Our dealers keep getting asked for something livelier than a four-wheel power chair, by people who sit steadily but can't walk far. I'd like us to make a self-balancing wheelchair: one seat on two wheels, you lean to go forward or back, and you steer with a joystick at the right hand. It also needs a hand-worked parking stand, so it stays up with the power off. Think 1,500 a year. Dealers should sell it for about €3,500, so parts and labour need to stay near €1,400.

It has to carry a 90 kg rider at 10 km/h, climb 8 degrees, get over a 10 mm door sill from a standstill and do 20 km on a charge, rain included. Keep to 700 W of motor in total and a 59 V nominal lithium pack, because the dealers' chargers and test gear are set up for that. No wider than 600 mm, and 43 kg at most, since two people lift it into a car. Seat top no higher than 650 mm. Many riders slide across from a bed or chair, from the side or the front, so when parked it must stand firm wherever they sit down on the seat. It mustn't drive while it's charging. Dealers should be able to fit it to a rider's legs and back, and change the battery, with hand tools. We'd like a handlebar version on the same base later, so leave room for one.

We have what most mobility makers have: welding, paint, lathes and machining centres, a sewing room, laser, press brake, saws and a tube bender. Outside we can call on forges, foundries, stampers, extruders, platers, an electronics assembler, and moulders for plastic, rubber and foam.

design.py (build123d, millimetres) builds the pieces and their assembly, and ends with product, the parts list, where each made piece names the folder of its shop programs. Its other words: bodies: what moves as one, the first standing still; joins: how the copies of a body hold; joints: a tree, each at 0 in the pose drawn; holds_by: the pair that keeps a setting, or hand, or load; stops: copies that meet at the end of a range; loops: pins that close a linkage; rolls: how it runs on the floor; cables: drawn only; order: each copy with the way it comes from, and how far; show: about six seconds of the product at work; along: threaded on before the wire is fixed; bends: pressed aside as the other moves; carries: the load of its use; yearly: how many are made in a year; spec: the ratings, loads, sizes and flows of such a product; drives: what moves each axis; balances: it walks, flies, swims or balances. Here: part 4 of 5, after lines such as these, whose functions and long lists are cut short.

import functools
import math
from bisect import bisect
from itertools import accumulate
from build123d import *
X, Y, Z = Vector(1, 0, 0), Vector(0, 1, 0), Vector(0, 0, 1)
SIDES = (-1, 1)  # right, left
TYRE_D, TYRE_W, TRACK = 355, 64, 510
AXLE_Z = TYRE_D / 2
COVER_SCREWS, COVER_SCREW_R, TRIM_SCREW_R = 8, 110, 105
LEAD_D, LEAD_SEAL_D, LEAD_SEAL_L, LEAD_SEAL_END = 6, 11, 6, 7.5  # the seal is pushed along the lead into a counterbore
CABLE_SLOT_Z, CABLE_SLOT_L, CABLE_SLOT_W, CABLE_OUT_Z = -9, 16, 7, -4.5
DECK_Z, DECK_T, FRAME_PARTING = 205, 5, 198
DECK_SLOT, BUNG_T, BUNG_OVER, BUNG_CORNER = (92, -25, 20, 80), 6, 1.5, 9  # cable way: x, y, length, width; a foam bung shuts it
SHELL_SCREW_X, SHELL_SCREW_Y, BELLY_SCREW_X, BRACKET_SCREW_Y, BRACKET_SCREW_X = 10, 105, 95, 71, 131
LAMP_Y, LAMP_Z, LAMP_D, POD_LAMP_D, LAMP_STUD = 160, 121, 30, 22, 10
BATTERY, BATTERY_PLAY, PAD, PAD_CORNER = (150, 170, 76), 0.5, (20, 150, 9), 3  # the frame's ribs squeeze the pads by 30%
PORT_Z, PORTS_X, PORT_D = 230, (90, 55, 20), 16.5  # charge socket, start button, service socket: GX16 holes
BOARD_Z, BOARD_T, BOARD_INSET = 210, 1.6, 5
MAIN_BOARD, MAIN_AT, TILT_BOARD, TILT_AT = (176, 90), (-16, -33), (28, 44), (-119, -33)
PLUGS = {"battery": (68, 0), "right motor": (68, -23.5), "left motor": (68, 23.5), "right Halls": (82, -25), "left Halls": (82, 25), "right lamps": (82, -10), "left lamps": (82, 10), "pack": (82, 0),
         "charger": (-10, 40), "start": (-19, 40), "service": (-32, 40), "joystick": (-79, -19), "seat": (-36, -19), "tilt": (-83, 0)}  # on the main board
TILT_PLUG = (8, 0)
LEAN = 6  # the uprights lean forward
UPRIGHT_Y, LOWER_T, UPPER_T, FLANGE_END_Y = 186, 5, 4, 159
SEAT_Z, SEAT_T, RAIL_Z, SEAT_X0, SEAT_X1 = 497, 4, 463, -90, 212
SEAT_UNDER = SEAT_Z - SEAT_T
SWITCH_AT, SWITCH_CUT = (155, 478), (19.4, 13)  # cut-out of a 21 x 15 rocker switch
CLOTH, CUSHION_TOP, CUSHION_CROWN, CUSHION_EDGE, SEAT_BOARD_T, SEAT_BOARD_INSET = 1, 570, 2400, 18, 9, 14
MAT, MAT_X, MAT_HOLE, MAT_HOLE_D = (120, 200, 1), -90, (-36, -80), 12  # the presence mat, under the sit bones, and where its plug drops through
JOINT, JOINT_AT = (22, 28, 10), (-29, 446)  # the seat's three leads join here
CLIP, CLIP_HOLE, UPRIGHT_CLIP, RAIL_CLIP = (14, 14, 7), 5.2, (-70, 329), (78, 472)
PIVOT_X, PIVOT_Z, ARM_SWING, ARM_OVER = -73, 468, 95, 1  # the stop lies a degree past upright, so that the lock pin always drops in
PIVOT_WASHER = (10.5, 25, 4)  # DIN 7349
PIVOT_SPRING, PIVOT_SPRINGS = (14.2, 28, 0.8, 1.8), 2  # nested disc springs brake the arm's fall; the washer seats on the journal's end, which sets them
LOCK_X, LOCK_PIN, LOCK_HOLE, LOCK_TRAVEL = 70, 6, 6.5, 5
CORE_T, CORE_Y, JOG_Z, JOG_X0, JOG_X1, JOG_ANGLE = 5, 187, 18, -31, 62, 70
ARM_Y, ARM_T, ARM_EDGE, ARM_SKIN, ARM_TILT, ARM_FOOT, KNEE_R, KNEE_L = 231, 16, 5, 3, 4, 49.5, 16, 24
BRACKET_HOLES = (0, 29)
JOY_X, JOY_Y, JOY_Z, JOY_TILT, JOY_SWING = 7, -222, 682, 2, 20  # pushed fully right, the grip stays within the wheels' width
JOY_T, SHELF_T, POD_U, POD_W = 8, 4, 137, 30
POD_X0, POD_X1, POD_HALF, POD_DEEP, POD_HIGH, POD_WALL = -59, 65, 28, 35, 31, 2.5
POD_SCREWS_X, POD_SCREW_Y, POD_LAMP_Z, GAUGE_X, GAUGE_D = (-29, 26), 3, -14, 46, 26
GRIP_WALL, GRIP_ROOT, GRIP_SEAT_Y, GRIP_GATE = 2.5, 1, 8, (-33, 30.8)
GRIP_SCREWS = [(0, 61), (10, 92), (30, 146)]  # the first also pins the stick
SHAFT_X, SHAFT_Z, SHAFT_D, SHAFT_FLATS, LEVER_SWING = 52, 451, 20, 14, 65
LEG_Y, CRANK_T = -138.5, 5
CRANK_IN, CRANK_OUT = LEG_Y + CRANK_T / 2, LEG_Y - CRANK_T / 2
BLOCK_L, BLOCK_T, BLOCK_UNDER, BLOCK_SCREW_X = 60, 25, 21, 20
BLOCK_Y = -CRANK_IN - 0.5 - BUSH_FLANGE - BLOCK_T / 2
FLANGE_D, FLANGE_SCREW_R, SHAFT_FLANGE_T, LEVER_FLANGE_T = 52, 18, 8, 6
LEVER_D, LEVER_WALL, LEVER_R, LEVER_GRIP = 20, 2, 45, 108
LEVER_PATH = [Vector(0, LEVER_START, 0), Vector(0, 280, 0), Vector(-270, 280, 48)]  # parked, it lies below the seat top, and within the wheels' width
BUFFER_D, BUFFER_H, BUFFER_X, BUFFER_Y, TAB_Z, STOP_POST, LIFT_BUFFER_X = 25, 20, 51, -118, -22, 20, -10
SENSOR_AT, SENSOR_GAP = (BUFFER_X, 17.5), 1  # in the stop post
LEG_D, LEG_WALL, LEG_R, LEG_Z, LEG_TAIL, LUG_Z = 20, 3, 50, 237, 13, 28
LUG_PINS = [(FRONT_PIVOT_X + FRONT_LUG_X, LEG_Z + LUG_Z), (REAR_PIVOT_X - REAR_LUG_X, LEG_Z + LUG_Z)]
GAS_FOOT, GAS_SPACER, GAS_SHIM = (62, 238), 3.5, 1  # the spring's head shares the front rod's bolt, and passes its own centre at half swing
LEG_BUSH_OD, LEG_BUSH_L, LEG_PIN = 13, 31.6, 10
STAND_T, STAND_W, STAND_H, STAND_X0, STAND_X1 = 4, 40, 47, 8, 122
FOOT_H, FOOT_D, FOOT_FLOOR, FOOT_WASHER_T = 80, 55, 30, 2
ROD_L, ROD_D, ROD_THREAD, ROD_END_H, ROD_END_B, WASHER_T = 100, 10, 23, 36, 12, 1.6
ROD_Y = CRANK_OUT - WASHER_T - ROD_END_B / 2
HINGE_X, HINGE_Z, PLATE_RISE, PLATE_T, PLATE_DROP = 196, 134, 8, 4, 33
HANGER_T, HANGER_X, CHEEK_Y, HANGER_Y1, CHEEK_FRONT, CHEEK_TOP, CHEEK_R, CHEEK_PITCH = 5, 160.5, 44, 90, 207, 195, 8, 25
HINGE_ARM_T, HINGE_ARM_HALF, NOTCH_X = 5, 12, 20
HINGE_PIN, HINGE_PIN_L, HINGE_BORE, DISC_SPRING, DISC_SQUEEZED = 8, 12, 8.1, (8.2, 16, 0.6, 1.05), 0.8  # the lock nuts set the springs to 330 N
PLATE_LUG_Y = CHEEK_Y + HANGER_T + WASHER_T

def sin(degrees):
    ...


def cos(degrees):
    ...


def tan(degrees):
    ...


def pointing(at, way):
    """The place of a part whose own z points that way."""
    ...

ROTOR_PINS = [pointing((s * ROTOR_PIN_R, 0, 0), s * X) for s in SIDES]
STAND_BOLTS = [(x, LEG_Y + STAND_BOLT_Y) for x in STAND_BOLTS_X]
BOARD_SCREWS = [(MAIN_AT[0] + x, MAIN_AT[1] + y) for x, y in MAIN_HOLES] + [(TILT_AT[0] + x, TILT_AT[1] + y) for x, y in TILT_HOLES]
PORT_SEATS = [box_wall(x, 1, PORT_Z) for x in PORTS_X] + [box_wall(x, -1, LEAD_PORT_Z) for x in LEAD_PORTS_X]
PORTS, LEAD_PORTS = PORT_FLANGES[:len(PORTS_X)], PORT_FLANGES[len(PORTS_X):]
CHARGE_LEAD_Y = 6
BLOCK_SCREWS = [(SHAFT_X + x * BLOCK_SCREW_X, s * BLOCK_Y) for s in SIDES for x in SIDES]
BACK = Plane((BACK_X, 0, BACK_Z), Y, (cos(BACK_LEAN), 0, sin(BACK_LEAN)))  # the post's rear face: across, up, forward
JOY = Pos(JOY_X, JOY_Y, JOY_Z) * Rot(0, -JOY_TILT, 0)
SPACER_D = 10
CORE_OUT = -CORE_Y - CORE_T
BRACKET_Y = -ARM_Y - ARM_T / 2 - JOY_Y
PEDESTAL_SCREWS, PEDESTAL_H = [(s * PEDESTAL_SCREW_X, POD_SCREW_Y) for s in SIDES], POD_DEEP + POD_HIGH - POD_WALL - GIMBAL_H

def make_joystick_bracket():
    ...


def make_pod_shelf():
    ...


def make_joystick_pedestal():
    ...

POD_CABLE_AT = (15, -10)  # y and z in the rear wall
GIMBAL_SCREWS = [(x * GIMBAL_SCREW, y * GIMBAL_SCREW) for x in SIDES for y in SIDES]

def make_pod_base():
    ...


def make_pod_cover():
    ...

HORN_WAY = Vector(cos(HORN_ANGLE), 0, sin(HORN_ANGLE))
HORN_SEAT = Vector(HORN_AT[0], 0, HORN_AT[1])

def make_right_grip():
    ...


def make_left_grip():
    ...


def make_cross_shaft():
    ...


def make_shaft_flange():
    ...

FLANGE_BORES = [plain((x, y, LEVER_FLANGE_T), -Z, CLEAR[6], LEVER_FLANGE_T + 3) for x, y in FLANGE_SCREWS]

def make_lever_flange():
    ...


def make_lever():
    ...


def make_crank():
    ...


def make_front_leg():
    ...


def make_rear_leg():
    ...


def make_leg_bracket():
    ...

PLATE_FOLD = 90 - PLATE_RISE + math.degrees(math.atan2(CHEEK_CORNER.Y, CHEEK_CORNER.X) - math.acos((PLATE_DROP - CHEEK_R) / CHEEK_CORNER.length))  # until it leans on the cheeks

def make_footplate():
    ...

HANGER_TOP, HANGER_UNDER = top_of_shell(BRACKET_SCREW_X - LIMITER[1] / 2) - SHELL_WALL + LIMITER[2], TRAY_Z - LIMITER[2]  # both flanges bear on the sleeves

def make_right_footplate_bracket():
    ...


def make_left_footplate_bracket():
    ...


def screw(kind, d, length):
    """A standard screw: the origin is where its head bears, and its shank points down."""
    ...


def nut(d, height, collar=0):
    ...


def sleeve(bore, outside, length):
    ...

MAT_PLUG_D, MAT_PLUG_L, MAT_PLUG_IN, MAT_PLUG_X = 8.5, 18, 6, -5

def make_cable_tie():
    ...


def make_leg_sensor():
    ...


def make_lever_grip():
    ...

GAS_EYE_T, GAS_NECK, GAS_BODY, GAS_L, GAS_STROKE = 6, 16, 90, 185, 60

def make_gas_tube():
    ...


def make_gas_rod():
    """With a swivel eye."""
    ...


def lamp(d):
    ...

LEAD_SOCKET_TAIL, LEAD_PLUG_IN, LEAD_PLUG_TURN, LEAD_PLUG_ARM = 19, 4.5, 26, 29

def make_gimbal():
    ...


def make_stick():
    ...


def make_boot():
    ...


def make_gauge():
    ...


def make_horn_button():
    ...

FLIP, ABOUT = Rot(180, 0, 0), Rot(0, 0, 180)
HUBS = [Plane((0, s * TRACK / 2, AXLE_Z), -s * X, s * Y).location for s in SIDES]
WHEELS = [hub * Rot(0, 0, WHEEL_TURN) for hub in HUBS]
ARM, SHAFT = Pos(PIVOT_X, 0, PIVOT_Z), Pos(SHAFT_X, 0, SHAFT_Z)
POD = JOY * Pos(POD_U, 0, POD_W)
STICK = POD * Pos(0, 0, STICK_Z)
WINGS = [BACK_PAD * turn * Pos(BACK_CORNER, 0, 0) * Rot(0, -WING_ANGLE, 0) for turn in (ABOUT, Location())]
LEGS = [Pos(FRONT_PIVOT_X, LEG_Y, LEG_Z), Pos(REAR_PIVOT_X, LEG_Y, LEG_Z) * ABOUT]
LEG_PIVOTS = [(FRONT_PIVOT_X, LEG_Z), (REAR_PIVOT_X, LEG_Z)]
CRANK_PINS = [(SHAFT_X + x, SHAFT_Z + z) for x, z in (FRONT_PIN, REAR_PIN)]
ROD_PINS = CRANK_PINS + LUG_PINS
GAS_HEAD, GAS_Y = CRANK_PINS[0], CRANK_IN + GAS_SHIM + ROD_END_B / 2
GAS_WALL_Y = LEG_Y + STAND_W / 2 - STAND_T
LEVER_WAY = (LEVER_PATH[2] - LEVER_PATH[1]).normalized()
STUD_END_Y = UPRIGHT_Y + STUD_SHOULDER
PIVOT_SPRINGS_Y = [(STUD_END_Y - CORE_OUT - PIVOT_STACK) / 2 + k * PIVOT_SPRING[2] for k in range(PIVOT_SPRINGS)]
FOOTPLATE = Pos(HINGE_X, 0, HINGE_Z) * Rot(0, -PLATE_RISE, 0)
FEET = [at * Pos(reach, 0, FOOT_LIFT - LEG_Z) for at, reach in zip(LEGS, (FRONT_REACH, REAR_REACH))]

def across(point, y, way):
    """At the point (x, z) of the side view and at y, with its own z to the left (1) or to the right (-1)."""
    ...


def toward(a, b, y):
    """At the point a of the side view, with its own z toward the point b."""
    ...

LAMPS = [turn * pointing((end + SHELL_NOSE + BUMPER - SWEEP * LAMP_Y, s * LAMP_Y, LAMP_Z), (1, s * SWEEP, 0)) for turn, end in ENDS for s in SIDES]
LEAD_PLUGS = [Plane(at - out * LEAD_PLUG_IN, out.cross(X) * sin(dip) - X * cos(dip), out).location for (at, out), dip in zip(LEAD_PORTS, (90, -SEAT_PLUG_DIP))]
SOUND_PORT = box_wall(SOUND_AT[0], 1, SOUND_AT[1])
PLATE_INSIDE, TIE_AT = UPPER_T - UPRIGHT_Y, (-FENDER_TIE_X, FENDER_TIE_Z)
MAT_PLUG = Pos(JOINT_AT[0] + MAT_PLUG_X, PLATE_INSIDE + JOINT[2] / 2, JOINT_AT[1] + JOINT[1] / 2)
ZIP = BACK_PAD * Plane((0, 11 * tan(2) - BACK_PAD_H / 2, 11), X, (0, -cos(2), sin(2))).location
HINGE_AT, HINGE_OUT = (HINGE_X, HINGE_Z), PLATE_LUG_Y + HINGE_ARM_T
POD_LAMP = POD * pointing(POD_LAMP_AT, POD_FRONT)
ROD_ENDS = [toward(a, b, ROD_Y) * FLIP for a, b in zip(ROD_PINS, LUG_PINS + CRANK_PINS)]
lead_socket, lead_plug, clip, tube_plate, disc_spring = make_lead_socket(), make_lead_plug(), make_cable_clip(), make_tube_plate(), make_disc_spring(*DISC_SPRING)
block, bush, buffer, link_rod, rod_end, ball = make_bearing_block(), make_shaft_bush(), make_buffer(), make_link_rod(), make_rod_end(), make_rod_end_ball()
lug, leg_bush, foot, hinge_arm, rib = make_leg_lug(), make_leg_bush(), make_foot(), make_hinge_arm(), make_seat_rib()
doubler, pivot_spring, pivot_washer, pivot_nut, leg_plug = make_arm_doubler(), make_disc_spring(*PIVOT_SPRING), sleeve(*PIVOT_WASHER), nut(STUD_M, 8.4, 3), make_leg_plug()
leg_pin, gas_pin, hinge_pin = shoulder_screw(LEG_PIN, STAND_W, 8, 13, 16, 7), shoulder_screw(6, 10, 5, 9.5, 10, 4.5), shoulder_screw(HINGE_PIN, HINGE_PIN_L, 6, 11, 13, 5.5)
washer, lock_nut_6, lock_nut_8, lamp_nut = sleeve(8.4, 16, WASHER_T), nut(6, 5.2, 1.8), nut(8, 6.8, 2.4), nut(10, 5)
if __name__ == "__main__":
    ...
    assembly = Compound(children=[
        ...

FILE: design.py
        *[ARM * across((0, 0), s * y, s) * pivot_spring for s in SIDES for y in PIVOT_SPRINGS_Y],  # Pivot spring
        *[ARM * across((0, 0), s * STUD_END_Y, s) * pivot_washer for s in SIDES],  # Pivot washer
        *[ARM * across((0, 0), s * (STUD_END_Y + PIVOT_WASHER[2]), s) * pivot_nut for s in SIDES],  # Pivot nut
        JOY * make_joystick_bracket(),  # Joystick bracket-1
        JOY * make_pod_shelf(),  # Pod shelf-1
        *[JOY * across((u, 0), BRACKET_Y, 1) * sleeve(5.3, SPACER_D, (ARM_T - CORE_T) / 2) for u in BRACKET_HOLES],  # Bracket spacer
        *[JOY * across((u, 0), BRACKET_Y - JOY_T, -1) * screw("ISO7380", 5, 20) for u in BRACKET_HOLES],  # Bracket screw
        POD * make_pod_base(),  # Pod base-1
        POD * pointing((POD_X0 + 9, *POD_CABLE_AT), X) * make_cable_tie(),  # Pod cable tie-1
        POD * make_pod_cover(),  # Pod cover-1
        *[POD * Pos(x, POD_SCREW_Y, -POD_DEEP - SHELF_T) * FLIP * screw("TAPPING", 4.2, 50) for x in POD_SCREWS_X],  # Pod screw
        POD_LAMP * lamp(POD_LAMP_D),  # Pod lamp-1
        POD_LAMP * Pos(0, 0, -POD_WALL - 0.03) * FLIP * lamp_nut,  # Pod lamp nut-1
        POD * Pos(GAUGE_X, 0, POD_HIGH) * make_gauge(),  # Charge gauge-1
        POD * make_gimbal(),  # Joystick body-1
        POD * Pos(0, POD_SCREW_Y, -POD_DEEP) * make_joystick_pedestal(),  # Joystick pedestal-1
        *[POD * Pos(x, y, -POD_DEEP - SHELF_T) * FLIP * screw("ISO7380", 6, 50) for x, y in PEDESTAL_SCREWS],  # Pedestal screw
        *[POD * Pos(x, y, POD_HIGH) * screw("ISO7380", 3, 8) for x, y in GIMBAL_SCREWS],  # Joystick screw
        STICK * make_stick(),  # Joystick stick-1
        POD * Pos(0, 0, POD_HIGH) * make_boot(),  # Joystick boot-1
        STICK * make_right_grip(),  # Right grip-1
        STICK * make_left_grip(),  # Left grip-1
        *[STICK * across(p, GRIP_SEAT_Y, 1) * screw("TAPPING", 2.9, 19) for p in GRIP_SCREWS],  # Grip screw
        STICK * pointing(HORN_SEAT, HORN_WAY) * make_horn_button(),  # Horn button-1
        *[SHAFT * Pos(0, s * BLOCK_Y, 0) * block for s in SIDES],  # Bearing block
        *[Pos(x, y, SEAT_Z) * screw("ISO10642", 5, 16) for x, y in BLOCK_SCREWS],  # Block screw
        *[SHAFT * across((0, 0), s * (BLOCK_Y + BLOCK_T / 2), s) * bush for s in SIDES],  # Shaft bush
        SHAFT * across(SENSOR_AT, CRANK_IN + SENSOR_GAP, 1) * make_leg_sensor(),  # Leg sensor-1
        SHAFT * across(SENSOR_AT, BUFFER_Y + STOP_POST / 2, 1) * nut(8, 4),  # Sensor nut-1
        SHAFT * make_cross_shaft(),  # Cross shaft-1
        SHAFT * across((0, 0), -CRANK_IN, 1) * make_shaft_flange(),  # Shaft flange-1
        SHAFT * across((0, 0), SHAFT_FLANGE_T - CRANK_IN, 1) * make_lever_flange(),  # Lever flange-1
        *[SHAFT * across((0, 0), SHAFT_FLANGE_T - CRANK_IN, 1) * Pos(hole["at"]) * screw("ISO4762", 6, 12) for hole in FLANGE_BORES],  # Flange screw
        SHAFT * make_lever(),  # Lever-1
        SHAFT * pointing(LEVER_PATH[2] - LEVER_WAY * LEVER_GRIP, LEVER_WAY) * make_lever_grip(),  # Lever grip-1
        SHAFT * make_crank(),  # Crank-1
        SHAFT * across((0, 0), CRANK_OUT, -1) * sleeve(8.4, 24, 2),  # Crank washer-1
        SHAFT * across((0, 0), CRANK_OUT - 2, -1) * screw("ISO4762", 8, 16),  # Crank screw-1
        SHAFT * Pos(BUFFER_X, BUFFER_Y, TAB_Z) * buffer,  # Buffer-1
        Pos(LIFT_BUFFER_X, LEG_Y, SEAT_UNDER) * FLIP * buffer,  # Buffer-2
        SHAFT * Pos(BUFFER_X, BUFFER_Y, TAB_Z - CRANK_T) * FLIP * screw("ISO7380", 6, 12),  # Crank buffer screw-1
        Pos(LIFT_BUFFER_X, LEG_Y, SEAT_Z) * screw("ISO10642", 6, 10),  # Lift buffer screw-1
        *[toward(a, b, ROD_Y) * Pos(0, 0, math.dist(a, b) / 2) * link_rod for a, b in zip(CRANK_PINS, LUG_PINS)],  # Link rod
        *[at * rod_end for at in ROD_ENDS],  # Rod end
        *[at * ball for at in ROD_ENDS],  # Rod end ball
        *[at * Pos(0, 0, -ROD_END_H) * FLIP * nut(8, 4) for at in ROD_ENDS],  # Rod jam nut
        across(GAS_HEAD, GAS_Y + ROD_END_B / 2, 1) * screw("ISO4017", 8, 45),  # Crank bolt-1
        *[across(p, CRANK_IN, 1) * screw("ISO4017", 8, 30) for p in ROD_PINS[1:]],  # Rod bolt
        *[across(p, CRANK_OUT, -1) * washer for p in ROD_PINS],  # Rod washer
        *[across(p, ROD_Y - ROD_END_B / 2, -1) * lock_nut_8 for p in ROD_PINS],  # Rod nut
        toward(GAS_FOOT, GAS_HEAD, GAS_Y) * make_gas_tube(),  # Gas spring tube-1
        toward(GAS_HEAD, GAS_FOOT, GAS_Y) * make_gas_rod(),  # Gas spring rod-1
        toward(GAS_HEAD, GAS_FOOT, GAS_Y) * ball,  # Gas spring ball-1
        across(GAS_HEAD, CRANK_IN, 1) * sleeve(8.1, 14, GAS_SHIM),  # Gas spring shim-1
        across(GAS_FOOT, GAS_WALL_Y - 10, -1) * gas_pin,  # Gas spring pin-1
        across(GAS_FOOT, GAS_WALL_Y, -1) * sleeve(6.1, 10, GAS_SPACER),  # Gas spring spacer-1
        across(GAS_FOOT, GAS_WALL_Y + STAND_T, 1) * nut(5, 2.5),  # Gas spring nut-1
        Pos(0, LEG_Y, DECK_Z) * make_leg_bracket(),  # Leg bracket-1
        *[Pos(x, y, DECK_Z + STAND_T) * screw("ISO4762", 8, 20) for x, y in STAND_BOLTS],  # Leg bracket bolt
        LEGS[0] * make_front_leg(),  # Front leg-1
        LEGS[1] * make_rear_leg(),  # Rear leg-1
        *[across(p, CRANK_IN, -1) * lug for p in LUG_PINS],  # Leg lug
        *[at * pointing((-LEG_TAIL, 0, 0), -X) * leg_plug for at in LEGS],  # Leg plug
        *[across(p, LEG_Y - LEG_BUSH_L / 2, 1) * leg_bush for p in LEG_PIVOTS],  # Leg bush
        *[across(p, LEG_Y + STAND_W / 2, 1) * leg_pin for p in LEG_PIVOTS],  # Leg pin
        *[across(p, LEG_Y - STAND_W / 2, -1) * lock_nut_8 for p in LEG_PIVOTS],  # Leg nut
        *[at * Pos(0, 0, FOOT_FLOOR) * sleeve(10.5, LEG_D, FOOT_WASHER_T) for at in FEET],  # Foot washer
        *[at * foot for at in FEET],  # Foot
        Pos() * make_right_footplate_bracket(),  # Right footplate bracket-1
        Pos() * make_left_footplate_bracket(),  # Left footplate bracket-1
        *[Pos(BRACKET_SCREW_X, s * BRACKET_SCREW_Y, HANGER_TOP + HANGER_T) * screw("ISO7380", 6, 16) for s in SIDES],  # Upper bracket screw
        *[Pos(BELLY_SCREW_X, s * BRACKET_SCREW_Y, HANGER_UNDER - HANGER_T) * FLIP * screw("ISO7380", 6, 16) for s in SIDES],  # Lower bracket screw
        FOOTPLATE * make_footplate(),  # Footplate-1
        *[FOOTPLATE * across((0, 0), y, -1) * hinge_arm for y in (-PLATE_LUG_Y, PLATE_LUG_Y + HINGE_ARM_T)],  # Hinge arm
        *[across(HINGE_AT, s * (HINGE_OUT + DISC_SQUEEZED), s) * hinge_pin for s in SIDES],  # Hinge screw
        *[across(HINGE_AT, s * (HINGE_OUT - 0.1), s) * disc_spring for s in SIDES],  # Hinge spring
        *[across(HINGE_AT, s * (CHEEK_Y + HANGER_T), s) * washer for s in SIDES],  # Hinge washer
        *[across(HINGE_AT, s * CHEEK_Y, -s) * sleeve(6.4, 12, WASHER_T) for s in SIDES],  # Hinge nut washer
        *[across(HINGE_AT, s * (CHEEK_Y - WASHER_T), -s) * lock_nut_6 for s in SIDES],  # Hinge nut
    ])


# ================================================================ the product
def copies(name, *numbers):
    return [f"{name}-{n}" for n in numbers]


def run(name, count, block=1):
    """The block-th run of so many copies."""
    return copies(name, *range((block - 1) * count + 1, block * count + 1))


def each(n, *names):
    return [f"{name}-{n}" for name in names]


def put(names, way=None, travel=40, **more):
    step = {"put": [names] if isinstance(names, str) else names, **more}
    return step if way is None else {**step, "from": list(Vector(way)), "travel": travel}


def group(name, *steps):
    return {"group": name, "steps": list(steps)}


def at(place, *point):
    return list((place * Pos(*point)).position)


def way(place, *direction):
    return (place * Pos(*direction)).position - place.position


def thread(male, d, pitch, z0, z1, x=0, y=0):
    return {"male": male, "d": d, "pitch": pitch, "from": [x, y, z0], "to": [x, y, z1]}


def unit(name, material, finish, grams, *threads):
    return {"bought": name, "material": material, "finish": finish, "grams": grams, **({"threads": list(threads)} if threads else {})}


def hinge(name, on, point, y, axis=Y, **more):
    return {"name": name, "type": "hinge", "on": on, "moves": name, "at": [point[0], y, point[1]], "axis": list(axis), **more}


STEEL, STRONG_STEEL = "mild steel S235", "structural steel S355"  # the folded pieces are of its cold-forming kind, S355MC
WHITE, SILVER, BLACK, CHARCOAL = "#f2f2f4 paint", "#c4c6ca paint", "#1b1b1e plastic", "#2c2c32 plastic"
WHITE_PLASTIC, BLUE_PLASTIC, MESH = "#f4f4f6 plastic", "#12b0e6 plastic", "#121214 fabric"
MADE = {  # material, finish
    "Frame": ("aluminium A356", WHITE),  # the foundry ages it to T6
    **{name: ("aluminium A380", "aluminium") for name in ("Rim", "Stator carrier", "Inner motor cover", "Outer motor cover")},
    "Axle": ("alloy steel 42CrMo4", "blackened steel"), "Axle clamp": (STRONG_STEEL, "zinc steel"),
    **{name: ("ASA", WHITE_PLASTIC) for name in ("Wheel cover", "Fender", "Front shell", "Rear shell")}, "Wheel dish": ("ASA", BLUE_PLASTIC), "Hub cap": ("PC", BLUE_PLASTIC), "Top box": ("ABS V0", BLACK),
    **{name: ("PC", BLACK) for name in ("Lamp bezel", "Brow lens", "Front strip", "Tail lens", "Rear strip", "Steering blank")},
    **{name: ("galvanised steel DX51D", "zinc steel") for name in ("Battery tray", "Battery holder")}, "Main board": ("FR4", "green"), "Tilt board": ("FR4", "green"),
    **{name: ("foam", "black") for name in ("Battery pad", "Box gasket", "Cable bung")},
    **{name: (STEEL, WHITE) for name in ("Cross tube", "Stop post", "Shaft flange", "Lever flange", "Lever")},
    **{name: (STRONG_STEEL, WHITE) for name in ("Right lower upright", "Left lower upright", "Right side plate", "Left side plate", "Seat plate", "Seat rib", "Tube plate", "Back channel", "Back post", "Pivot stud",
                                                "Joystick bracket", "Pod shelf", "Cross shaft", "Crank", "Leg bracket", "Front leg", "Rear leg", "Leg lug")},
    "Back shell": ("aluminium 5052-H32", WHITE), "Bearing block": ("aluminium 6061-T6", WHITE), "Joystick pedestal": ("aluminium 6061-T6", "aluminium"), "Seat board": ("plywood", "plywood"),
    **{name: ("foam", BLACK) for name in ("Seat foam", "Back foam", "Wing foam")},
    **{name: ("fabric", MESH) for name in ("Seat cover", "Seat lining", "Back cover", "Wing cover")},
    **{name: (STRONG_STEEL, "nickel") for name in ("Right arm core", "Left arm core", "Arm doubler")}, "Right arm pad": ("foam", CHARCOAL), "Left arm pad": ("foam", CHARCOAL),
    "Pod base": ("PA6-GF30", CHARCOAL), "Pod cover": ("PA6-GF30", CHARCOAL), "Right grip": ("ASA", CHARCOAL), "Left grip": ("ASA", CHARCOAL),
    "Link rod": ("steel C45", "blackened steel"), "Leg bush": ("phosphor bronze", "bronze"),
    "Foot": ("rubber NR", "#d9700a plastic"),
    **{name: (STRONG_STEEL, SILVER) for name in ("Footplate", "Hinge arm", "Right footplate bracket", "Left footplate bracket")}}
# Machine screws are of class 8.8 or better. Those without a lock nut go in with medium threadlocker; where they pass plastic, they have a dry nylon patch instead.
# The panel nuts are only drawn tight on their gaskets.
STANDARD = {
    "BEARING 6004": ["Main bearing inner ring", "Main bearing outer ring"], "BEARING 6203": ["Bearing inner ring", "Bearing outer ring"], "ORING 203x1.5": ["Inner O-ring"], "ORING 205x1.5": ["Cover O-ring"],
    "NYLON M8": ["Hinge washer"], "CLINCH M6": ["Clinch nut"], "ISO2338 8x10": ["Stop dowel"], "ISO7380 M3x8": ["Board screw", "Joystick screw"], "TAPPING 2.9x19": ["Grip screw"]}
PLATED = {
    "ISO7380 M3x6": ["Wheel cover screw"], "ISO7380 M4x12": ["Motor cover screw"], "ISO7380 M5x10": ["Fender screw", "Tray screw"], "ISO7380 M5x12": ["Shell screw", "Box screw"], "ISO7380 M5x20": ["Bracket screw"],
    "ISO7380 M6x12": ["Crank buffer screw"], "ISO7380 M6x16": ["Belly screw", "Upper bracket screw", "Lower bracket screw"], "ISO7380 M6x50": ["Pedestal screw"],
    "ISO4762 M6x12": ["Flange screw"], "ISO4762 M6x45": ["Axle clamp screw"], "ISO4762 M8x16": ["Crank screw"], "ISO4762 M8x20": ["Upright bolt", "Leg bracket bolt"], "ISO4017 M8x30": ["Rod bolt"], "ISO4017 M8x45": ["Crank bolt"],
    "ISO10642 M5x10": ["Back screw"], "ISO10642 M5x16": ["Block screw"], "ISO10642 M6x10": ["Lift buffer screw"], "ISO10642 M6x20": ["Height screw"], "TAPPING 4.2x25": ["Fender tie screw"], "TAPPING 4.2x50": ["Pod screw"],
    "ISO7040 M6": ["Height nut", "Hinge nut"], "ISO7040 M8": ["Rod nut", "Leg nut"], "ISO7040 M10": ["Pivot nut"], "ISO4035 M5": ["Gas spring nut"], "ISO4035 M8": ["Rod jam nut"], "ISO4035 M8x1": ["Sensor nut"],
    "ISO7089 M6": ["Hinge nut washer"], "ISO7089 M8": ["Rod washer"], "ISO7089 M10": ["Foot washer"]}
MOTOR = "frameless brushless hub motor 208 x 25, 27 slots, 30 magnets N40SH, 60 V 350 W, 2 N m/A, 0.76 ohm, 20 N m rated, 50 N m at 25 A, with Hall sensors and thermistor"
JOYSTICK = "heavy-duty single-axis Hall joystick for a hand grip, metal gimbal, 5 V, 0.5 to 4.5 V out, 20 degrees each way, with return spring and boot"
ROD_END, PLUNGER = "female rod end M8, right-hand, bore 8, 10 kN", "mini index plunger M10x1, pin 6, travel 5"
GAS_SPRING = "gas spring, rod 6, tube 15, stroke 60, 185 between its flat eye and its swivel eye, 150 N"
BOUGHT = {
    "Tyre": unit("low-section pneumatic tyre 14 x 2.5, 355 x 64 on a 254 bead seat, 100 kg at 3 bar", "rubber", "black rubber", 850),
    "Inner tube": unit("inner tube 14 x 2.5 with bent car valve", "rubber", "black rubber", 170),
    "Motor stator": unit(MOTOR, "electrical steel", "steel", 1690), "Motor winding": unit(MOTOR, "copper", "copper", 650), "Motor rotor": unit(MOTOR, "steel", "steel", 810),
    "Rotor pin": unit("slotted spring pin ISO 8752 4 x 14", "spring steel", "blackened steel", 0.9), "Axle key": unit("parallel key DIN 6885 A 6 x 6 x 18", "steel C45", "steel", 4.7),
    "Main shaft seal": unit("rotary shaft seal 20 x 30 x 7, type A, nbr", "rubber NBR", "black rubber", 5), "Shaft seal": unit("rotary shaft seal 17 x 30 x 7, type A, nbr", "rubber NBR", "black rubber", 6),
    "Cable seal": unit("silicone sealing sleeve 6 x 12 x 6", "silicone", "black rubber", 0.6), "Cable sleeve": unit("silicone-glass protective sleeving, bore 6, wall 0.4, 17 long", "silicone", "black rubber", 0.2),
    "Pod cable tie": unit("miniature nylon tie, 2.5 wide, drawn tight on a 5 mm lead as its strain relief", "PA6", BLACK, 0.1), "Pivot washer": unit("heavy washer DIN 7349 M10, 10.5 x 25 x 4", "steel", "zinc steel", 12.7),
    "Battery": unit("lithium-ion battery pack 16S4P 59 V 8.8 Ah 520 Wh, 50 A peak, in a sealed IP65 case, with protection board, thermistor, warning output, 40 A slow fuse, and a separate charge lead with 5 A fuse and blocking diode",
                    "plastic", "#2a5db0 plastic", 3200),
    "Thermal pad": unit("silicone thermal gap pad 30 x 72 x 6, 3 W/mK, self-adhesive", "silicone", "grey rubber", 36),
    "Lamp": unit("LED eagle-eye lamp 30 mm, 12 V 1.5 W, M10x1 stud", "aluminium", "chrome", 14, thread(True, 10, 1, 0, -12)),
    "Pod lamp": unit("LED eagle-eye lamp 22 mm, 12 V 1.5 W, M10x1 stud", "aluminium", "chrome", 10, thread(True, 10, 1, 0, -12)),
    **{name: unit("panel nut M10x1", "brass", "nickel", 5, thread(False, 10, 1, 0, 5)) for name in ("Lamp nut", "Pod lamp nut")},
    "Charge socket": unit("GX16 panel socket, 3 pins, 7 A, with rubber cap", "zinc", "black rubber", 14, thread(True, 16, 1, 0, -10)),
    "Service socket": unit("GX16 panel socket, 4 pins, 5 A, with rubber cap", "zinc", "black rubber", 14, thread(True, 16, 1, 0, -10)),
    "Start button": unit("panel push button 16 mm, momentary, 36 V 2 A, IP65", "stainless steel", "stainless steel", 14, thread(True, 16, 1, 0, -14)),
    "Panel gasket": unit("flat rubber washer 16 x 20 x 1, nbr", "rubber NBR", "black rubber", 0.15),
    "Panel nut": unit("panel nut M16x1", "brass", "nickel", 3, thread(False, 16, 1, 0, 3)), "Socket nut": unit("panel nut M16x1.5", "brass", "nickel", 3, thread(False, 16, 1.5, 0, 3)),
    **{f"{lead} socket": unit(f"M12 panel socket, A-coded, {pins} pins, 30 V 1.5 A, IP67, with wires", "brass", "nickel", 18, thread(True, 16, 1.5, 0, -15), thread(False, 12, 1, 4, -5))
       for lead, pins in (("Joystick", 12), ("Seat", 8))},
    **{f"{lead} plug": unit(f"M12 angled plug, A-coded, {pins} pins, 30 V 1.5 A, IP67", "PA6", BLACK, 24, thread(True, 12, 1, 0, 8.5)) for lead, pins in (("Joystick", 12), ("Seat", 8))},
    "Harness joint": unit("moulded cable splitter with a sealed two-pin socket, self-adhesive", "PVC", BLACK, 8), "Mat plug": unit("sealed two-pin push plug, keyed", "PVC", BLACK, 2),
    "Cable clip": unit("self-adhesive cable clip 14 x 14, for 5 mm", "PA6", WHITE_PLASTIC, 1), "Vent membrane": unit("self-adhesive water-repellent polyester vent membrane 26 x 19, IP65", "PET", BLACK, 0.1),
    "Power switch": unit("snap-in rocker switch 21 x 15, on-off, 125 V 10 A", "PA6", BLACK, 5), "Presence mat": unit("seat presence switch mat 120 x 200, closes at 40 N, 24 V 0.1 A", "PET", "grey plastic", 25),
    "Thumb screw": unit("knurled thumb screw DIN 653 M6 x 10, with locking patch", "steel", "blackened steel", 19, thread(True, 6, 1, 0, -10)),
    "Front strap": unit("hook-and-loop strap 48 x 110", "fabric", MESH, 5), "Rear strap": unit("hook-and-loop strap 48 x 165", "fabric", MESH, 8), "Zip": unit("nylon coil zip no. 5, 150 long, on its tape", "fabric", BLACK, 4),
    "Arm lock body": unit(PLUNGER, "steel", "zinc steel", 8, thread(True, 10, 1, 0, -CORE_T)), "Arm lock pin": unit(PLUNGER, "steel", BLACK, 8),
    "Bracket spacer": unit("spacer sleeve 5.3 x 10 x 5.5", "steel", "zinc steel", 2.4), "Gas spring spacer": unit("spacer sleeve 6.1 x 10 x 3.5", "steel", "zinc steel", 1.4),
    "Shell sleeve": unit("compression limiter 6.4 x 10 x 3.5", "steel", "zinc steel", 1.3), "Fender spacer": unit("spacer sleeve 4.3 x 8 x 8", "PA6", WHITE_PLASTIC, 0.3),
    "Charge gauge": unit("round LED battery gauge 26 mm, 12 V 0.2 W, self-adhesive", "PC", BLACK, 5), "Horn button": unit("push button 12 mm, momentary, 24 V 1 A", "PA6", "chrome", 3),
    "Joystick body": unit(JOYSTICK, "zinc", "black paint", 190, *[thread(False, 3, 0.5, POD_HIGH - POD_WALL, POD_HIGH - POD_WALL - 8, x, y) for x, y in GIMBAL_SCREWS],
                          *[thread(False, 6, 1, PEDESTAL_H - POD_DEEP, PEDESTAL_H - POD_DEEP + 15, x, y) for x, y in PEDESTAL_SCREWS]),
    "Joystick stick": unit(JOYSTICK, "stainless steel 420", "stainless steel", 70), "Joystick boot": unit("rubber bellows boot for a 12 mm stick", "rubber", "black rubber", 4),
    "Shaft bush": unit("flanged plastic plain bush 20 x 23 x 11.5, flange 30", "PA6-GF30", "grey plastic", 2.2),
    "Leg sensor": unit("inductive proximity switch M8x1, NPN, 12 V 10 mA, range 2", "brass", "nickel", 12, thread(True, 8, 1, 0, 34)),
    "Lever grip": unit("rubber handle grip for 20 mm tube, 117 long", "rubber", "black rubber", 50), "Crank washer": unit("large or penny washer ISO7093 M8, 24 x 2, zinc steel", "steel", "zinc steel", 6),
    "Belly washer": unit("large or penny washer ISO7093 M6, 18 x 1.6, zinc steel", "steel", "zinc steel", 2.8),
    "Buffer": unit("rubber bump stop 25 x 20, tapped M6", "rubber", "black rubber", 17, thread(False, 6, 1, 0, 8)),
    "Rod end": unit(ROD_END, "zinc steel", "zinc steel", 32.7, thread(False, 8, 1.25, -ROD_END_H, 16 - ROD_END_H)), "Rod end ball": unit(ROD_END, "bearing steel", "chrome", 10.3),
    "Gas spring tube": unit(GAS_SPRING, STEEL, "black paint", 53), "Gas spring rod": unit(GAS_SPRING, "steel C35", "chrome", 42), "Gas spring ball": unit(GAS_SPRING, "bearing steel", "chrome", 10.3),
    "Gas spring shim": unit("shim ring DIN 988 8 x 14 x 1", "steel", "steel", 0.8),
    "Gas spring pin": unit("ISO 7379 socket shoulder screw M5, shoulder 6 x 10", "alloy steel 12.9", "blackened steel", 5.9, thread(True, 5, 0.8, -10, -19.5)),
    "Leg plug": unit("ribbed rubber blanking plug for a 14 mm bore", "rubber", "black rubber", 1),
    "Leg pin": unit("ISO 7379 socket shoulder screw M8, shoulder 10 x 40", "alloy steel 12.9", "blackened steel", 38.9, thread(True, 8, 1.25, -STAND_W, -STAND_W - 13)),
    "Hinge screw": unit("ISO 7379 socket shoulder screw M6, shoulder 8 x 12", "alloy steel 12.9", "zinc steel", 11.9, thread(True, 6, 1, -HINGE_PIN_L, -HINGE_PIN_L - 11)),
    "Pivot spring": {**unit("disc spring DIN 2093 C 28 x 14.2 x 0.8, mechanically galvanised", "spring steel", "zinc steel", 2.9), "flexible": True},
    "Hinge spring": {**unit("disc spring DIN 2093 B 16 x 8.2 x 0.6", "spring steel", "blackened steel", 0.7), "flexible": True}}
HANDS = list(zip((1, 2), SIDES, ("right", "left")))


def wheel_order(n, s, hand):
    """The lead is threaded through the open axle before its seal and plugs go on. The stator then enters the rotor, led by its axle in the inner bearing.
    Each lip seal follows its bearing onto the axle, so that a sleeve through the seal's empty bore backs the inner ring. The inner seal passes the flat on a fitting sleeve."""
    out, inner, outer = s * Y, 2 * n - 1, 2 * n
    return [group(f"{hand} inner cover", put(f"Inner motor cover-{n}"), put(each(n, "Main bearing inner ring", "Main bearing outer ring"), out, 25), put(f"Inner O-ring-{n}", in_place="opened")),
            group(f"{hand} outer cover", put(f"Outer motor cover-{n}"), put(each(n, "Bearing inner ring", "Bearing outer ring"), -out, 25), put(f"Cover O-ring-{n}", in_place="opened")),
            group(f"{hand} stator", put(f"Axle-{n}"), put(f"Axle key-{n}", -Z, 15), put(f"Stator carrier-{n}", out, 60), put(each(n, "Motor stator", "Motor winding"), out, 60),
                  put(f"Cable sleeve-{n}", in_place="threaded"), put(f"Cable seal-{n}", -out, 15)),
            group(f"{hand} wheel", put(f"Rim-{n}"), put(f"Motor rotor-{n}", out), *[put(pin_copy, way(WHEELS[n - 1] * pin, 0, 0, 1), 35) for pin_copy, pin in zip(run("Rotor pin", 2, n), ROTOR_PINS)],
                  put(f"Inner tube-{n}", in_place="opened"), put(f"Tyre-{n}", in_place="opened"),  # rings, tube and tyre are stretched or levered on
                  put(f"@{hand} inner cover", -out), put(run("Motor cover screw", COVER_SCREWS, inner), -out, 25), put(f"@{hand} stator", out, 135),
                  put(f"@{hand} outer cover", out), put(run("Motor cover screw", COVER_SCREWS, outer), out, 25), put(f"Main shaft seal-{n}", -out, 75), put(f"Shaft seal-{n}", out, 15),
                  put(f"Wheel dish-{n}", out, 30), put(f"Wheel cover-{n}", out, 30), put(run("Wheel cover screw", COVER_SCREWS, n), out, 25), put(f"Hub cap-{n}", out, 10))]


def shell_order(n, name, ahead, *lenses):
    lamps, sleeves = [2 * n - 1, 2 * n], [(1, Z), (2, -Z)] if n == 1 else [(3, -Z)]
    return group(name.lower(), put(f"{name}-1"), *[put(run("Shell sleeve", 2, block), side_way, 10) for block, side_way in sleeves],
                 put([*copies("Lamp bezel", *lamps), *lenses[::2]], ahead, 10), put(list(lenses[1::2]), ahead, 10),
                 *[step for k in lamps for step in (put(f"Lamp-{k}", way(LAMPS[k - 1], 0, 0, 1), 20), put(f"Lamp nut-{k}", way(LAMPS[k - 1], 0, 0, -1), 15))])


def rod_order(n):
    down = way(ROD_ENDS[n - 1], 0, 0, -1)
    return group(f"rod {n}", put(f"Link rod-{n}"), *[step for k, end in ((n, -down), (n + 2, down)) for step in (put(f"Rod jam nut-{k}", end, 25), put(each(k, "Rod end", "Rod end ball"), end, 20))])


def arm_order(n, s, hand):
    core, pad = each(1, f"{hand.title()} arm core", f"{hand.title()} arm pad")
    return [group(f"{hand} arm", put(core), put(f"Arm doubler-{n}", -s * Y, 10), put(pad, in_place="poured"), put(f"Stop dowel-{n}", -s * Y, 15), put(each(n, "Arm lock body", "Arm lock pin"), s * Y, 15)),
            put(f"@{hand} arm", path=[[0, s * 25, 0], [0, 0, 300]]), *[put(spring_copy, s * Y, 22) for spring_copy in run("Pivot spring", PIVOT_SPRINGS, n)],
            put(f"Pivot washer-{n}", s * Y, 20), put(f"Pivot nut-{n}", s * Y, 20)]


def leg_order(n, name):
    return [group(name.lower(), put(f"{name}-1"), put(f"Leg lug-{n}", Z, 10), put(f"Leg bush-{n}", Y, 35), put(f"Leg plug-{n}", way(LEGS[n - 1], -1, 0, 0), 12), put(f"Foot washer-{n}", -Z, 10), put(f"Foot-{n}", -Z, 55)),
            put(f"@{name.lower()}", Z, 30), put(f"Leg pin-{n}", Y, 55), put(f"Leg nut-{n}", -Y, 15)]


UP, AHEAD, LEANING = way(POD, 0, 0, 1), way(POD, 1, 0, 0), Vector(sin(LEAN), 0, cos(LEAN))
PIN_BOLTS = ["Crank bolt-1", *run("Rod bolt", 3)]
ORDER = [
    # the driving base
    put("Frame-1"), put("Thermal pad-1", Z, 10), put(["Main board-1", "Tilt board-1"], Z, 10), put(run("Board screw", len(BOARD_SCREWS)), Z, 15),
    *[step for n, s, hand in HANDS for step in (put(f"Fender-{n}", s * Y), put(run("Fender screw", 2, n), s * Y, 15))],
    *[step for n, s, hand in HANDS for step in (*wheel_order(n, s, hand), put(f"@{hand} wheel", -Z, 240), put(f"Axle clamp-{n}", -Z, 30), put(run("Axle clamp screw", 4, n), -Z))],
    group("battery", put("Battery tray-1"), put(run("Clinch nut", 2), Z, 10), put("Battery-1", -X, 190), put(run("Battery pad", 2), Z, 10)), put("@battery", -Z, 90), put(run("Tray screw", 4), -Z, 15),
    group("holder", put("Battery holder-1"), put(run("Clinch nut", 2, 2), Z, 10)), put("@holder", -X, 50),
    shell_order(1, "Front shell", X, *run("Brow lens", 2), *run("Front strip", 2), "Steering blank-1"), shell_order(2, "Rear shell", -X, *run("Tail lens", 2), *run("Rear strip", 2)),
    put("@front shell", X, 170), put("@rear shell", -X, 190), put(run("Shell screw", 4), Z, 15), put(run("Belly washer", 2), -Z, 10), put(run("Belly screw", 2), -Z, 20),
    put(["Right footplate bracket-1", "Left footplate bracket-1"], X, 90), put(run("Upper bracket screw", 2), Z, 20), put(run("Lower bracket screw", 2), -Z, 20),
    group("footplate", put("Footplate-1"), put(run("Hinge arm", 2), -way(FOOTPLATE, 0, 0, 1), 60)), put("@footplate", X, 50), put(run("Hinge washer", 2), X, 30),
    *[step for n, s, hand in HANDS for step in (put(f"Hinge spring-{n}", s * Y, 10), put(f"Hinge screw-{n}", s * Y, 25), put(f"Hinge nut washer-{n}", -s * Y, 15), put(f"Hinge nut-{n}", -s * Y, 15))],
    group("box", put("Top box-1"), put("Vent membrane-1", -SOUND_PORT[1], 10), *[put(gasket_copy, out, 10) for gasket_copy, (_, out) in zip(run("Panel gasket", len(PORT_SEATS)), PORT_SEATS)],
          put(each(1, "Charge socket", "Start button", "Service socket"), PORTS[0][1], 20), put(run("Panel nut", 3), -PORTS[0][1], 15),
          put(each(1, "Joystick socket", "Seat socket"), LEAD_PORTS[0][1], 25), put(run("Socket nut", 2), -LEAD_PORTS[0][1], 20)),
    put("Cable bung-1", Z, 15), put("Box gasket-1", Z, 10), put("@box", Z, 50), put(run("Box screw", 2), Z, 15),
    # the parking stand
    group("legs", put("Leg bracket-1"), put(each(1, "Gas spring tube", "Gas spring rod", "Gas spring ball"), Z, 20), put("Gas spring spacer-1", X, 70), put("Gas spring pin-1", -Y, 50), put("Gas spring nut-1", Y, 10),
          *leg_order(1, "Front leg"), *leg_order(2, "Rear leg")),
    put("@legs", Z, 220), put(run("Leg bracket bolt", 2), Z, 120),
    *[group(f"{hand} block", put(f"Bearing block-{n}"), put(f"Shaft bush-{n}", s * Y, 25)) for n, s, hand in HANDS],
    group("lever", put("Lever-1"), put("Lever flange-1", -Y, 15), put("Lever grip-1", LEVER_WAY, LEVER_GRIP + 5)),
    group("crank", put("Crank-1"), put("Buffer-1", Z, 10), put("Crank buffer screw-1", -Z, 15)),
    group("shaft", put("Cross shaft-1"), put("Shaft flange-1", Y, 15), put("@left block", -Y, 290), put("@right block", -Y), put("@crank", -Y, 50), put("Crank washer-1", -Y, 10), put("Crank screw-1", -Y, 20),
          put("@lever", Y, 30), *[put(copy, Y, 15) for copy in run("Flange screw", 3)]),
    # the seat
    *[group(f"{hand} side", put(f"{hand.title()} side plate-1"), put(f"Pivot stud-{n}", s * Y, 15), put(f"Tube plate-{n}", -s * Y, 10)) for n, s, hand in HANDS],
    group("seat frame", put("Seat plate-1"), put(["Back channel-1", *run("Seat rib", 2)], -Z), put("Stop post-1", -Z), put(run("Cross tube", 2), -Z), *[put(f"@{hand} side", -Z) for n, s, hand in HANDS],
          put("Power switch-1", -Y, 25), put("Leg sensor-1", Y, 30), put("Sensor nut-1", Y, 15), put(["Harness joint-1", *run("Cable clip", 2)], Y, 15),
          put("Buffer-2", -Z), put("@shaft", -Z), put(["Lift buffer screw-1", *run("Block screw", 4)], Z, 20),
          *[step for n, s, hand in HANDS for step in (put(f"{hand.title()} lower upright-1", -LEANING, 80), put(run("Height screw", 6, n), s * Y, 22), put(run("Height nut", 6, n), -s * Y, 15))]),
    put("@seat frame", path=[[0, 0, 5], [-10, 0, 0], [0, 0, 300]]), *[put(run("Upright bolt", 3, n), path=[[0, 0, 22], [0, -s * 5, 75], [0, -s * 60, 0], [-300, 0, 0]]) for n, s, hand in HANDS],
    *[step for n, s, hand in HANDS for step in (put(f"Fender spacer-{n}", X, 40), put(f"Fender tie screw-{n}", -s * Y, 27))], put("Gas spring shim-1", X - Z, 40),
    *[step for n, out in ((1, X), (2, -X)) for step in (rod_order(n), put(f"@rod {n}", out, 150), put(copies("Rod washer", n, n + 2), out + Z / 4, 60),
                                                        *[put(PIN_BOLTS[k], path=[[0, 37 if k else 47, 0], list(out * 300)]) for k in (n - 1, n + 1)],
                                                        put(copies("Rod nut", n, n + 2), path=[[0, -18, 0], [300, 0, 0]]))],
    group("backrest", put("Back post-1"), put("Back shell-1", -BACK.z_dir, 20), put(run("Back screw", 3), -BACK.z_dir, 15), put("Back foam-1", BACK.z_dir), put("Back cover-1", BACK.z_dir),
          put("Zip-1", way(ZIP, 0, 0, 1), 10), *[put(f"Wing {part}-{n}", way(WINGS[n - 1], 1, 0, 2).normalized()) for n in (1, 2) for part in ("foam", "cover")]),
    put("@backrest", -X, 100), put(run("Thumb screw", 2), -Z, 15),
    group("cushion", put("Seat board-1"), put("Presence mat-1", Z, 10), put("Seat foam-1", Z, 20), put("Seat cover-1", Z, 80), put("Seat lining-1", -Z, 10)),
    put("@cushion", Z, 30), put(run("Front strap", 2) + run("Rear strap", 2), in_place="tied"), put("Mat plug-1", path=[[0, 0, 7], [0, 25, 0], [0, 0, -110], [-300, 0, 0]]),
    # arms and joystick
    *[step for hand in HANDS for step in arm_order(*hand)],
    group("pod cover", put("Pod cover-1"), put(["Joystick body-1", "Joystick stick-1"], -UP, 80), put(run("Joystick screw", 4), UP, 12), put("Charge gauge-1", UP, 10), put("Joystick boot-1", UP, 75),
          put("Right grip-1", -Y), put("Horn button-1", Y, 15), put("Left grip-1", Y), put(run("Grip screw", 3), Y, 35)),
    group("pod bracket", put("Joystick bracket-1"), put("Pod shelf-1", UP, 10)),
    group("joystick", put("Pod base-1"), put("Pod cable tie-1", in_place="tied"), put("Pod lamp-1", way(POD_LAMP, 0, 0, 1), 20), put("Pod lamp nut-1", way(POD_LAMP, 0, 0, -1), 12),
          put("@pod cover", UP, 20), put("Joystick pedestal-1", -UP), put("@pod bracket", -UP, 20), put(run("Pod screw", 2) + run("Pedestal screw", 2), -UP, 55)),
    put(run("Bracket spacer", 2), -Y, 12), put("@joystick", -Y, 60), put(run("Bracket screw", 2), -Y, 20),
    put(each(1, "Joystick plug", "Seat plug"), LEAD_PORTS[0][1], 10)]
WELDS = [("Seat plate-1", piece) for piece in ["Right side plate-1", "Left side plate-1", "Stop post-1", *run("Cross tube", 2), *run("Seat rib", 2)]] + [
    *[(rib_copy, f"{hand} side plate-1") for rib_copy in run("Seat rib", 2) for hand in ("Right", "Left")], *[(arm_copy, "Footplate-1") for arm_copy in run("Hinge arm", 2)],
    *[(f"Arm doubler-{n}", f"{hand.title()} arm core-1") for n, s, hand in HANDS], ("Pod shelf-1", "Joystick bracket-1"),
    *[(f"Cross tube-{n}", piece) for n in (1, 2) for piece in ("Back channel-1", f"Tube plate-{n}")], *[(f"{part}-{n}", f"{hand.title()} side plate-1") for n, s, hand in HANDS for part in ("Tube plate", "Pivot stud")],
    ("Shaft flange-1", "Cross shaft-1"), ("Lever flange-1", "Lever-1"), ("Leg lug-1", "Front leg-1"), ("Leg lug-2", "Rear leg-1")]
PRESSED = [*[each(n, a, b) for n in (1, 2) for a, b in (("Stator carrier", "Axle"), ("Motor stator", "Stator carrier"), ("Motor rotor", "Rim"), ("Shaft bush", "Bearing block"), ("Cable seal", "Axle"),
                                                        ("Main bearing outer ring", "Inner motor cover"), ("Main shaft seal", "Inner motor cover"),
                                                        ("Bearing outer ring", "Outer motor cover"), ("Shaft seal", "Outer motor cover"))],
           *[each(n, "Tyre", "Rim") for n in (1, 2)],  # the air presses the beads on
           *[each(n, part, "Axle") for n in (1, 2) for part in ("Main bearing inner ring", "Bearing inner ring")],  # a close push fit on the standing axle, between shoulders
           *[(pin_copy, f"Rim-{n}") for n in (1, 2) for pin_copy in run("Rotor pin", 2, n)], ("Cable bung-1", "Frame-1"), ("Mat plug-1", "Harness joint-1"),
           *[(f"Shell sleeve-{k}", "Front shell-1" if k < 5 else "Rear shell-1") for k in range(1, 7)],
           *[(nut_copy, sheet) for block, sheet in ((1, "Battery tray-1"), (2, "Battery holder-1")) for nut_copy in run("Clinch nut", 2, block)],
           *[(f"Stop dowel-{n}", f"{hand.title()} arm core-1") for n, s, hand in HANDS], ("Lever grip-1", "Lever-1"),
           *[(f"{part}-{n}", leg_copy) for n, leg_copy in ((1, "Front leg-1"), (2, "Rear leg-1")) for part in ("Leg bush", "Leg plug", "Foot")]]

GLUED = [*[each(n, a, b) for n in (1, 2) for a, b in (("Hub cap", "Wheel cover"), ("Cable sleeve", "Axle"))], *[(pad_copy, "Battery-1") for pad_copy in run("Battery pad", 2)], ("Box gasket-1", "Frame-1"), ("Vent membrane-1", "Top box-1"),
         *[(piece, "Right side plate-1") for piece in ["Harness joint-1", *run("Cable clip", 2)]],
         *[(piece, "Front shell-1") for piece in [*run("Lamp bezel", 2), *run("Brow lens", 2), *run("Front strip", 2), "Steering blank-1"]],
         *[(piece, "Rear shell-1") for piece in [*run("Lamp bezel", 2, 2), *run("Tail lens", 2), *run("Rear strip", 2)]],
         *[(piece, "Back shell-1") for piece in ["Back foam-1", *run("Wing foam", 2)]], ("Back cover-1", "Back foam-1"), *[each(n, "Wing cover", "Wing foam") for n in (1, 2)],
         ("Thermal pad-1", "Frame-1"), ("Presence mat-1", "Seat board-1"), ("Seat foam-1", "Seat board-1"), ("Seat lining-1", "Seat board-1"),
         ("Charge gauge-1", "Pod cover-1"), ("Joystick boot-1", "Pod cover-1")]
STRAPS = run("Front strap", 2) + run("Rear strap", 2)  # they close round the seat frame by hook and loop, not by a knot
SEWN = [("Seat cover-1", "Seat lining-1"), *[(strap_copy, "Seat lining-1") for strap_copy in STRAPS], *[(piece, "Back cover-1") for piece in ["Zip-1", *run("Wing cover", 2)]]]
ROD_FIXINGS = ("Rod washer", "Rod end ball", "Rod nut")


def cable(d, *corners, radius=0, on="frame", leaves=None):
    """A lead laid through the corners, with a bend at each. It lies on one body."""
    points = [Vector(c) for c in corners]
    ways = [(b - a).normalized() for a, b in zip(points, points[1:])]
    wanted = [0, *[(radius or 3 * d) * tan(u.get_angle(v) / 2) for u, v in zip(ways, ways[1:])], 0]
    room = [0.99 * (b - a).length / max(p + q, 0.01) for a, b, p, q in zip(points, points[1:], wanted, wanted[1:])]  # neighbouring bends share the straight between them
    through = [(0, points[0], ways[0])]
    for k, (u, v) in enumerate(zip(ways, ways[1:]), 1):
        reach = wanted[k] * min(1, room[k - 1], room[k])
        through += [(k, points[k] - u * reach, u), (k, points[k] + v * reach, v)]
    through.append((len(ways), points[-1], ways[-1]))
    return {"d": d, "finish": "black rubber", "through": [[on if leaves is None or k < leaves else "frame", [round(c, 2) for c in p], [round(c, 3) for c in w]] for k, p, w in through]}


def into(plug, high, board_at=MAIN_AT):
    """The last two corners of a lead that comes down from that height into a plug."""
    x, y, _ = Vector(board_at) + Vector(plug)
    return (x, y, high), (x, y, BOARD_Z + BOARD_T)


SLOT_X = DECK_SLOT[0]


def up_to(name, high):
    """Up through the deck's slot, and over into that plug."""
    return (SLOT_X, MAIN_AT[1] + PLUGS[name][1], high), *into(PLUGS[name], high)


def out_of(plug, beyond=0):
    """The point so far beyond where the lead leaves an angled plug."""
    return at(plug, LEAD_PLUG_ARM + beyond, 0, LEAD_PLUG_TURN)


POD_SPLICE = (-6, 17, PEDESTAL_H - POD_DEEP)  # the pod's leads meet under the joystick, beside its pedestal
CLIP_Y, JOINT_Y, JOINT_TOP = PLATE_INSIDE + CLIP[2] / 2, PLATE_INSIDE + JOINT[2] / 2, JOINT_AT[1] + JOINT[1] / 2
SENSOR_TAIL = SHAFT * across(SENSOR_AT, CRANK_IN + SENSOR_GAP + 36, 1)
SOCKET_TAILS = [port - out * LEAD_SOCKET_TAIL for port, out in LEAD_PORTS]
CABLES = [
    *[cable(LEAD_D, *[at(hub, 0, r, z) for r, z in ((76, -15.6), (46, -15.6), (24, CABLE_OUT_Z), (0, CABLE_OUT_Z))], (0, s * 130, AXLE_Z), (SLOT_X, s * 130, AXLE_Z),
            (SLOT_X, MAIN_AT[1] + PLUGS[f"{hand} motor"][1], AXLE_Z), *up_to(f"{hand} motor", 251)) for hub, (n, s, hand) in zip(HUBS, HANDS)],
    *[cable(2.3, *into(Vector(PLUGS[power]) + Y * s * 4.5, 238)[::-1], *into(PLUGS[signal], 238)) for power, signal, s in (("right motor", "right Halls", -1), ("left motor", "left Halls", 1), ("battery", "pack", 1))],
    cable(LEAD_D, (BATTERY[0] / 2 - 2, MAIN_AT[1], 160), (SLOT_X, MAIN_AT[1], 160), *up_to("battery", 251)),
    cable(3.5, PORTS[0][0] - PORTS[0][1] * 14, (SLOT_X, CHARGE_LEAD_Y, PORT_Z), (SLOT_X, CHARGE_LEAD_Y, 160), (BATTERY[0] / 2, CHARGE_LEAD_Y, 160)),
    cable(1.8, PORTS[0][0] - PORTS[0][1] * 14 + Z * 3, (PORTS_X[0], 14, 248), *into(PLUGS["charger"], 248)),
    *[cable(3, at(LAMPS[n - 1], 0, 0, -12), at(LAMPS[n - 1], 0, 0, -32), (SLOT_X, MAIN_AT[1] + PLUGS[f"{hand} lamps"][1], 140), *up_to(f"{hand} lamps", 236)) for n, s, hand in HANDS],
    *[cable(3, at(LAMPS[4 - n], 0, 0, -12), at(LAMPS[4 - n], 0, 0, -40), (80, s * 168, 116), at(LAMPS[n - 1], 0, -3.3, -12)) for n, s, hand in HANDS],
    *[cable(3, port - out * 14, (port.X, 6, PORT_Z + k), *into(PLUGS[name], high)) for (port, out), name, k, high in zip(PORTS[1:], ("start", "service"), (9, 0), (244, 232))],
    cable(3.5, *into(TILT_PLUG, 232, TILT_AT)[::-1], *into(PLUGS["tilt"], 232), radius=9),
    cable(3.5, SOCKET_TAILS[0], *into(PLUGS["joystick"], SOCKET_TAILS[0].Z)), cable(3, SOCKET_TAILS[1], SOCKET_TAILS[1] + Y * 10, *into(PLUGS["seat"], SOCKET_TAILS[1].Z)),
    cable(5, at(POD, *POD_SPLICE), at(POD, -24, *POD_CABLE_AT), at(POD, POD_X0 - 5, *POD_CABLE_AT), (20, -203, 676), (-122, -197, 580), (-208, -176, 512), (-172, -126, 370),
          out_of(LEAD_PLUGS[0], 70), out_of(LEAD_PLUGS[0]), radius=90, on="right arm", leaves=4),
    cable(2.3, at(POD_LAMP, 0, 0, -12), at(POD, 42, 0, POD_LAMP_Z), at(POD, 33, 17, -12), at(POD, 6, 17, -12), at(POD, *POD_SPLICE), on="right arm"),
    cable(2.3, at(POD, GAUGE_X, 0, POD_HIGH), at(POD, GAUGE_X, 0, 14), at(POD, 33, 17, -8), at(POD, 6, 17, -8), at(POD, *POD_SPLICE), on="right arm"),
    *[cable(1.2, at(STICK, *(HORN_SEAT - HORN_WAY * 11 + Y * s)), at(STICK, 33, s, 137), at(STICK, 6, s, 108), at(STICK, 0, s, 90), at(STICK, 2.2 * s, 0, 80), at(STICK, 2.2 * s, 0, 10), on="joystick") for s in SIDES],
    cable(2.3, (SWITCH_AT[0], 20 - UPRIGHT_Y, SWITCH_AT[1]), (SWITCH_AT[0], -157, SWITCH_AT[1]), (130, -160, RAIL_CLIP[1]), (110, CLIP_Y, RAIL_CLIP[1]), (JOINT_AT[0] + 7, CLIP_Y, RAIL_CLIP[1]), (JOINT_AT[0] + 7, CLIP_Y, JOINT_TOP)),
    cable(2.3, at(SENSOR_TAIL, 0, 0, 0), at(SENSOR_TAIL, 0, 0, 11), (0, -88, 472), (-15, -88, 487), (JOINT_AT[0] + 2, -88, 487), (JOINT_AT[0] + 2, JOINT_Y, 487), (JOINT_AT[0] + 2, JOINT_Y, JOINT_TOP)),
    cable(2.3, (*MAT_HOLE, SEAT_Z + CLOTH + SEAT_BOARD_T), (*MAT_HOLE, 487), at(MAT_PLUG, 0, 0, 487 - JOINT_TOP), at(MAT_PLUG, 0, 0, MAT_PLUG_L)),
    cable(5, (JOINT_AT[0], JOINT_Y, JOINT_TOP - JOINT[1]), (JOINT_AT[0], JOINT_Y, 410), *[(UPRIGHT_CLIP[0], CLIP_Y, UPRIGHT_CLIP[1] + z) for z in (30, -25)], (-83.5, CLIP_Y, 214),
          out_of(LEAD_PLUGS[1], 17), out_of(LEAD_PLUGS[1]))]

product = {
    "name": "Self-balancing wheelchair",
    "yearly": 1500,
    "pieces": {**{name: {"folder": name.lower().replace(" ", "_"), "material": material, "finish": finish} for name, (material, finish) in MADE.items()},
               **{name: {"bought": standard} for standard, names in STANDARD.items() for name in names},
               **{name: {"bought": standard, "finish": "zinc steel"} for standard, names in PLATED.items() for name in names}, **BOUGHT},
    "bodies": {
        "frame": ["Frame-1"],
        **{f"{hand} wheel": [*each(n, "Tyre", "Inner tube", "Rim", "Motor rotor", "Inner motor cover", "Outer motor cover", "Wheel dish", "Wheel cover", "Hub cap", "Main bearing outer ring", "Bearing outer ring",
                                   "Main shaft seal", "Shaft seal", "Inner O-ring", "Cover O-ring"),
                             *run("Rotor pin", 2, n), *run("Motor cover screw", 2 * COVER_SCREWS, n), *run("Wheel cover screw", COVER_SCREWS, n)] for n, s, hand in HANDS},
        "lever": [*each(1, "Cross shaft", "Shaft flange", "Lever flange", "Lever", "Lever grip", "Crank", "Crank washer", "Crank screw", "Buffer", "Crank buffer screw", "Gas spring ball", "Gas spring shim", *ROD_FIXINGS),
                  *each(2, *ROD_FIXINGS), *PIN_BOLTS[:2], *run("Flange screw", 3)],
        **{f"{end} leg": [f"{end.title()} leg-1", *each(n, "Leg lug", "Leg bush", "Leg plug", "Foot washer", "Foot"), *each(n + 2, *ROD_FIXINGS), PIN_BOLTS[n + 1]] for n, end in ((1, "front"), (2, "rear"))},
        **{f"{end} rod": [f"Link rod-{n}", *copies("Rod end", n, n + 2), *copies("Rod jam nut", n, n + 2)] for n, end in ((1, "front"), (2, "rear"))},
        "gas tube": ["Gas spring tube-1"], "gas rod": ["Gas spring rod-1"],
        "right arm": [*each(1, "Right arm core", "Arm doubler", "Right arm pad", "Stop dowel", "Arm lock body", "Joystick bracket", "Pod shelf", "Pod base", "Pod cover", "Pod lamp", "Pod lamp nut",
                            "Pod cable tie", "Charge gauge", "Joystick body", "Joystick pedestal", "Joystick boot"),
                      *run("Bracket spacer", 2), *run("Bracket screw", 2), *run("Pod screw", 2), *run("Pedestal screw", 2), *run("Joystick screw", 4)],
        "left arm": ["Left arm core-1", "Left arm pad-1", *each(2, "Arm doubler", "Stop dowel", "Arm lock body")],
        "right lock": ["Arm lock pin-1"], "left lock": ["Arm lock pin-2"],
        "joystick": [*each(1, "Joystick stick", "Right grip", "Left grip", "Horn button"), *run("Grip screw", 3)],
        "footplate": ["Footplate-1", *run("Hinge arm", 2)]},
    "joins": [[*pair, how] for how, pairs in (("weld", WELDS), ("press", PRESSED), ("glue", GLUED), ("sew", SEWN), ("tie", [(strap_copy, "Seat plate-1") for strap_copy in STRAPS]),
                                              ("overmould", [each(1, f"{hand} arm pad", f"{hand} arm core") for hand in ("Right", "Left")]),
                                              ("snap", [("Power switch-1", "Right side plate-1")])) for pair in pairs],
    "joints": [
        *[hinge(f"{hand} wheel", "frame", (0, AXLE_Z), s * TRACK / 2) for n, s, hand in HANDS],
        hinge("lever", "frame", (SHAFT_X, SHAFT_Z), 0, range=[0, LEVER_SWING], holds_by=["Gas spring rod-1", "Gas spring tube-1"]),  # the spring passes its dead centre, and holds the crank on either buffer
        *[hinge(f"{end} leg", "frame", pivot, LEG_Y) for end, pivot in zip(("front", "rear"), LEG_PIVOTS)],
        *[hinge(f"{end} rod", "lever", pin, ROD_Y) for end, pin in zip(("front", "rear"), CRANK_PINS)],
        hinge("gas tube", "frame", GAS_FOOT, GAS_Y),
        {"name": "gas rod", "type": "slide", "on": "gas tube", "moves": "gas rod", "at": [GAS_HEAD[0], GAS_Y, GAS_HEAD[1]], "axis": list(way(toward(GAS_FOOT, GAS_HEAD, GAS_Y), 0, 0, 1)),
         "range": [GAS_L - GAS_STROKE - math.dist(GAS_FOOT, GAS_HEAD), GAS_L - math.dist(GAS_FOOT, GAS_HEAD)]},
        *[hinge(f"{hand} arm", "frame", (PIVOT_X, PIVOT_Z), s * CORE_Y, -Y, range=[-ARM_OVER, ARM_SWING], after={f"{hand} lock": LOCK_TRAVEL}, holds_by=[f"Arm lock pin-{n}", f"{hand.title()} side plate-1"]) for n, s, hand in HANDS],
        # Lock pins and joystick are moved by hand, and return by the springs inside their units
        *[{"name": f"{hand} lock", "type": "slide", "on": f"{hand} arm", "moves": f"{hand} lock", "at": [PIVOT_X + LOCK_X, -s * CORE_OUT, PIVOT_Z], "axis": [0, s, 0], "range": [0, LOCK_TRAVEL], "holds_by": "hand"} for n, s, hand in HANDS],
        {"name": "joystick", "type": "hinge", "on": "right arm", "moves": "joystick", "at": at(STICK, 0, 0, 0), "axis": list(AHEAD), "range": [-JOY_SWING, JOY_SWING], "holds_by": "hand"},
        hinge("footplate", "frame", (HINGE_X, HINGE_Z), 0, -Y, range=[0, round(PLATE_FOLD, 1)], holds_by=["Hinge spring-1", "Hinge arm-1"])],
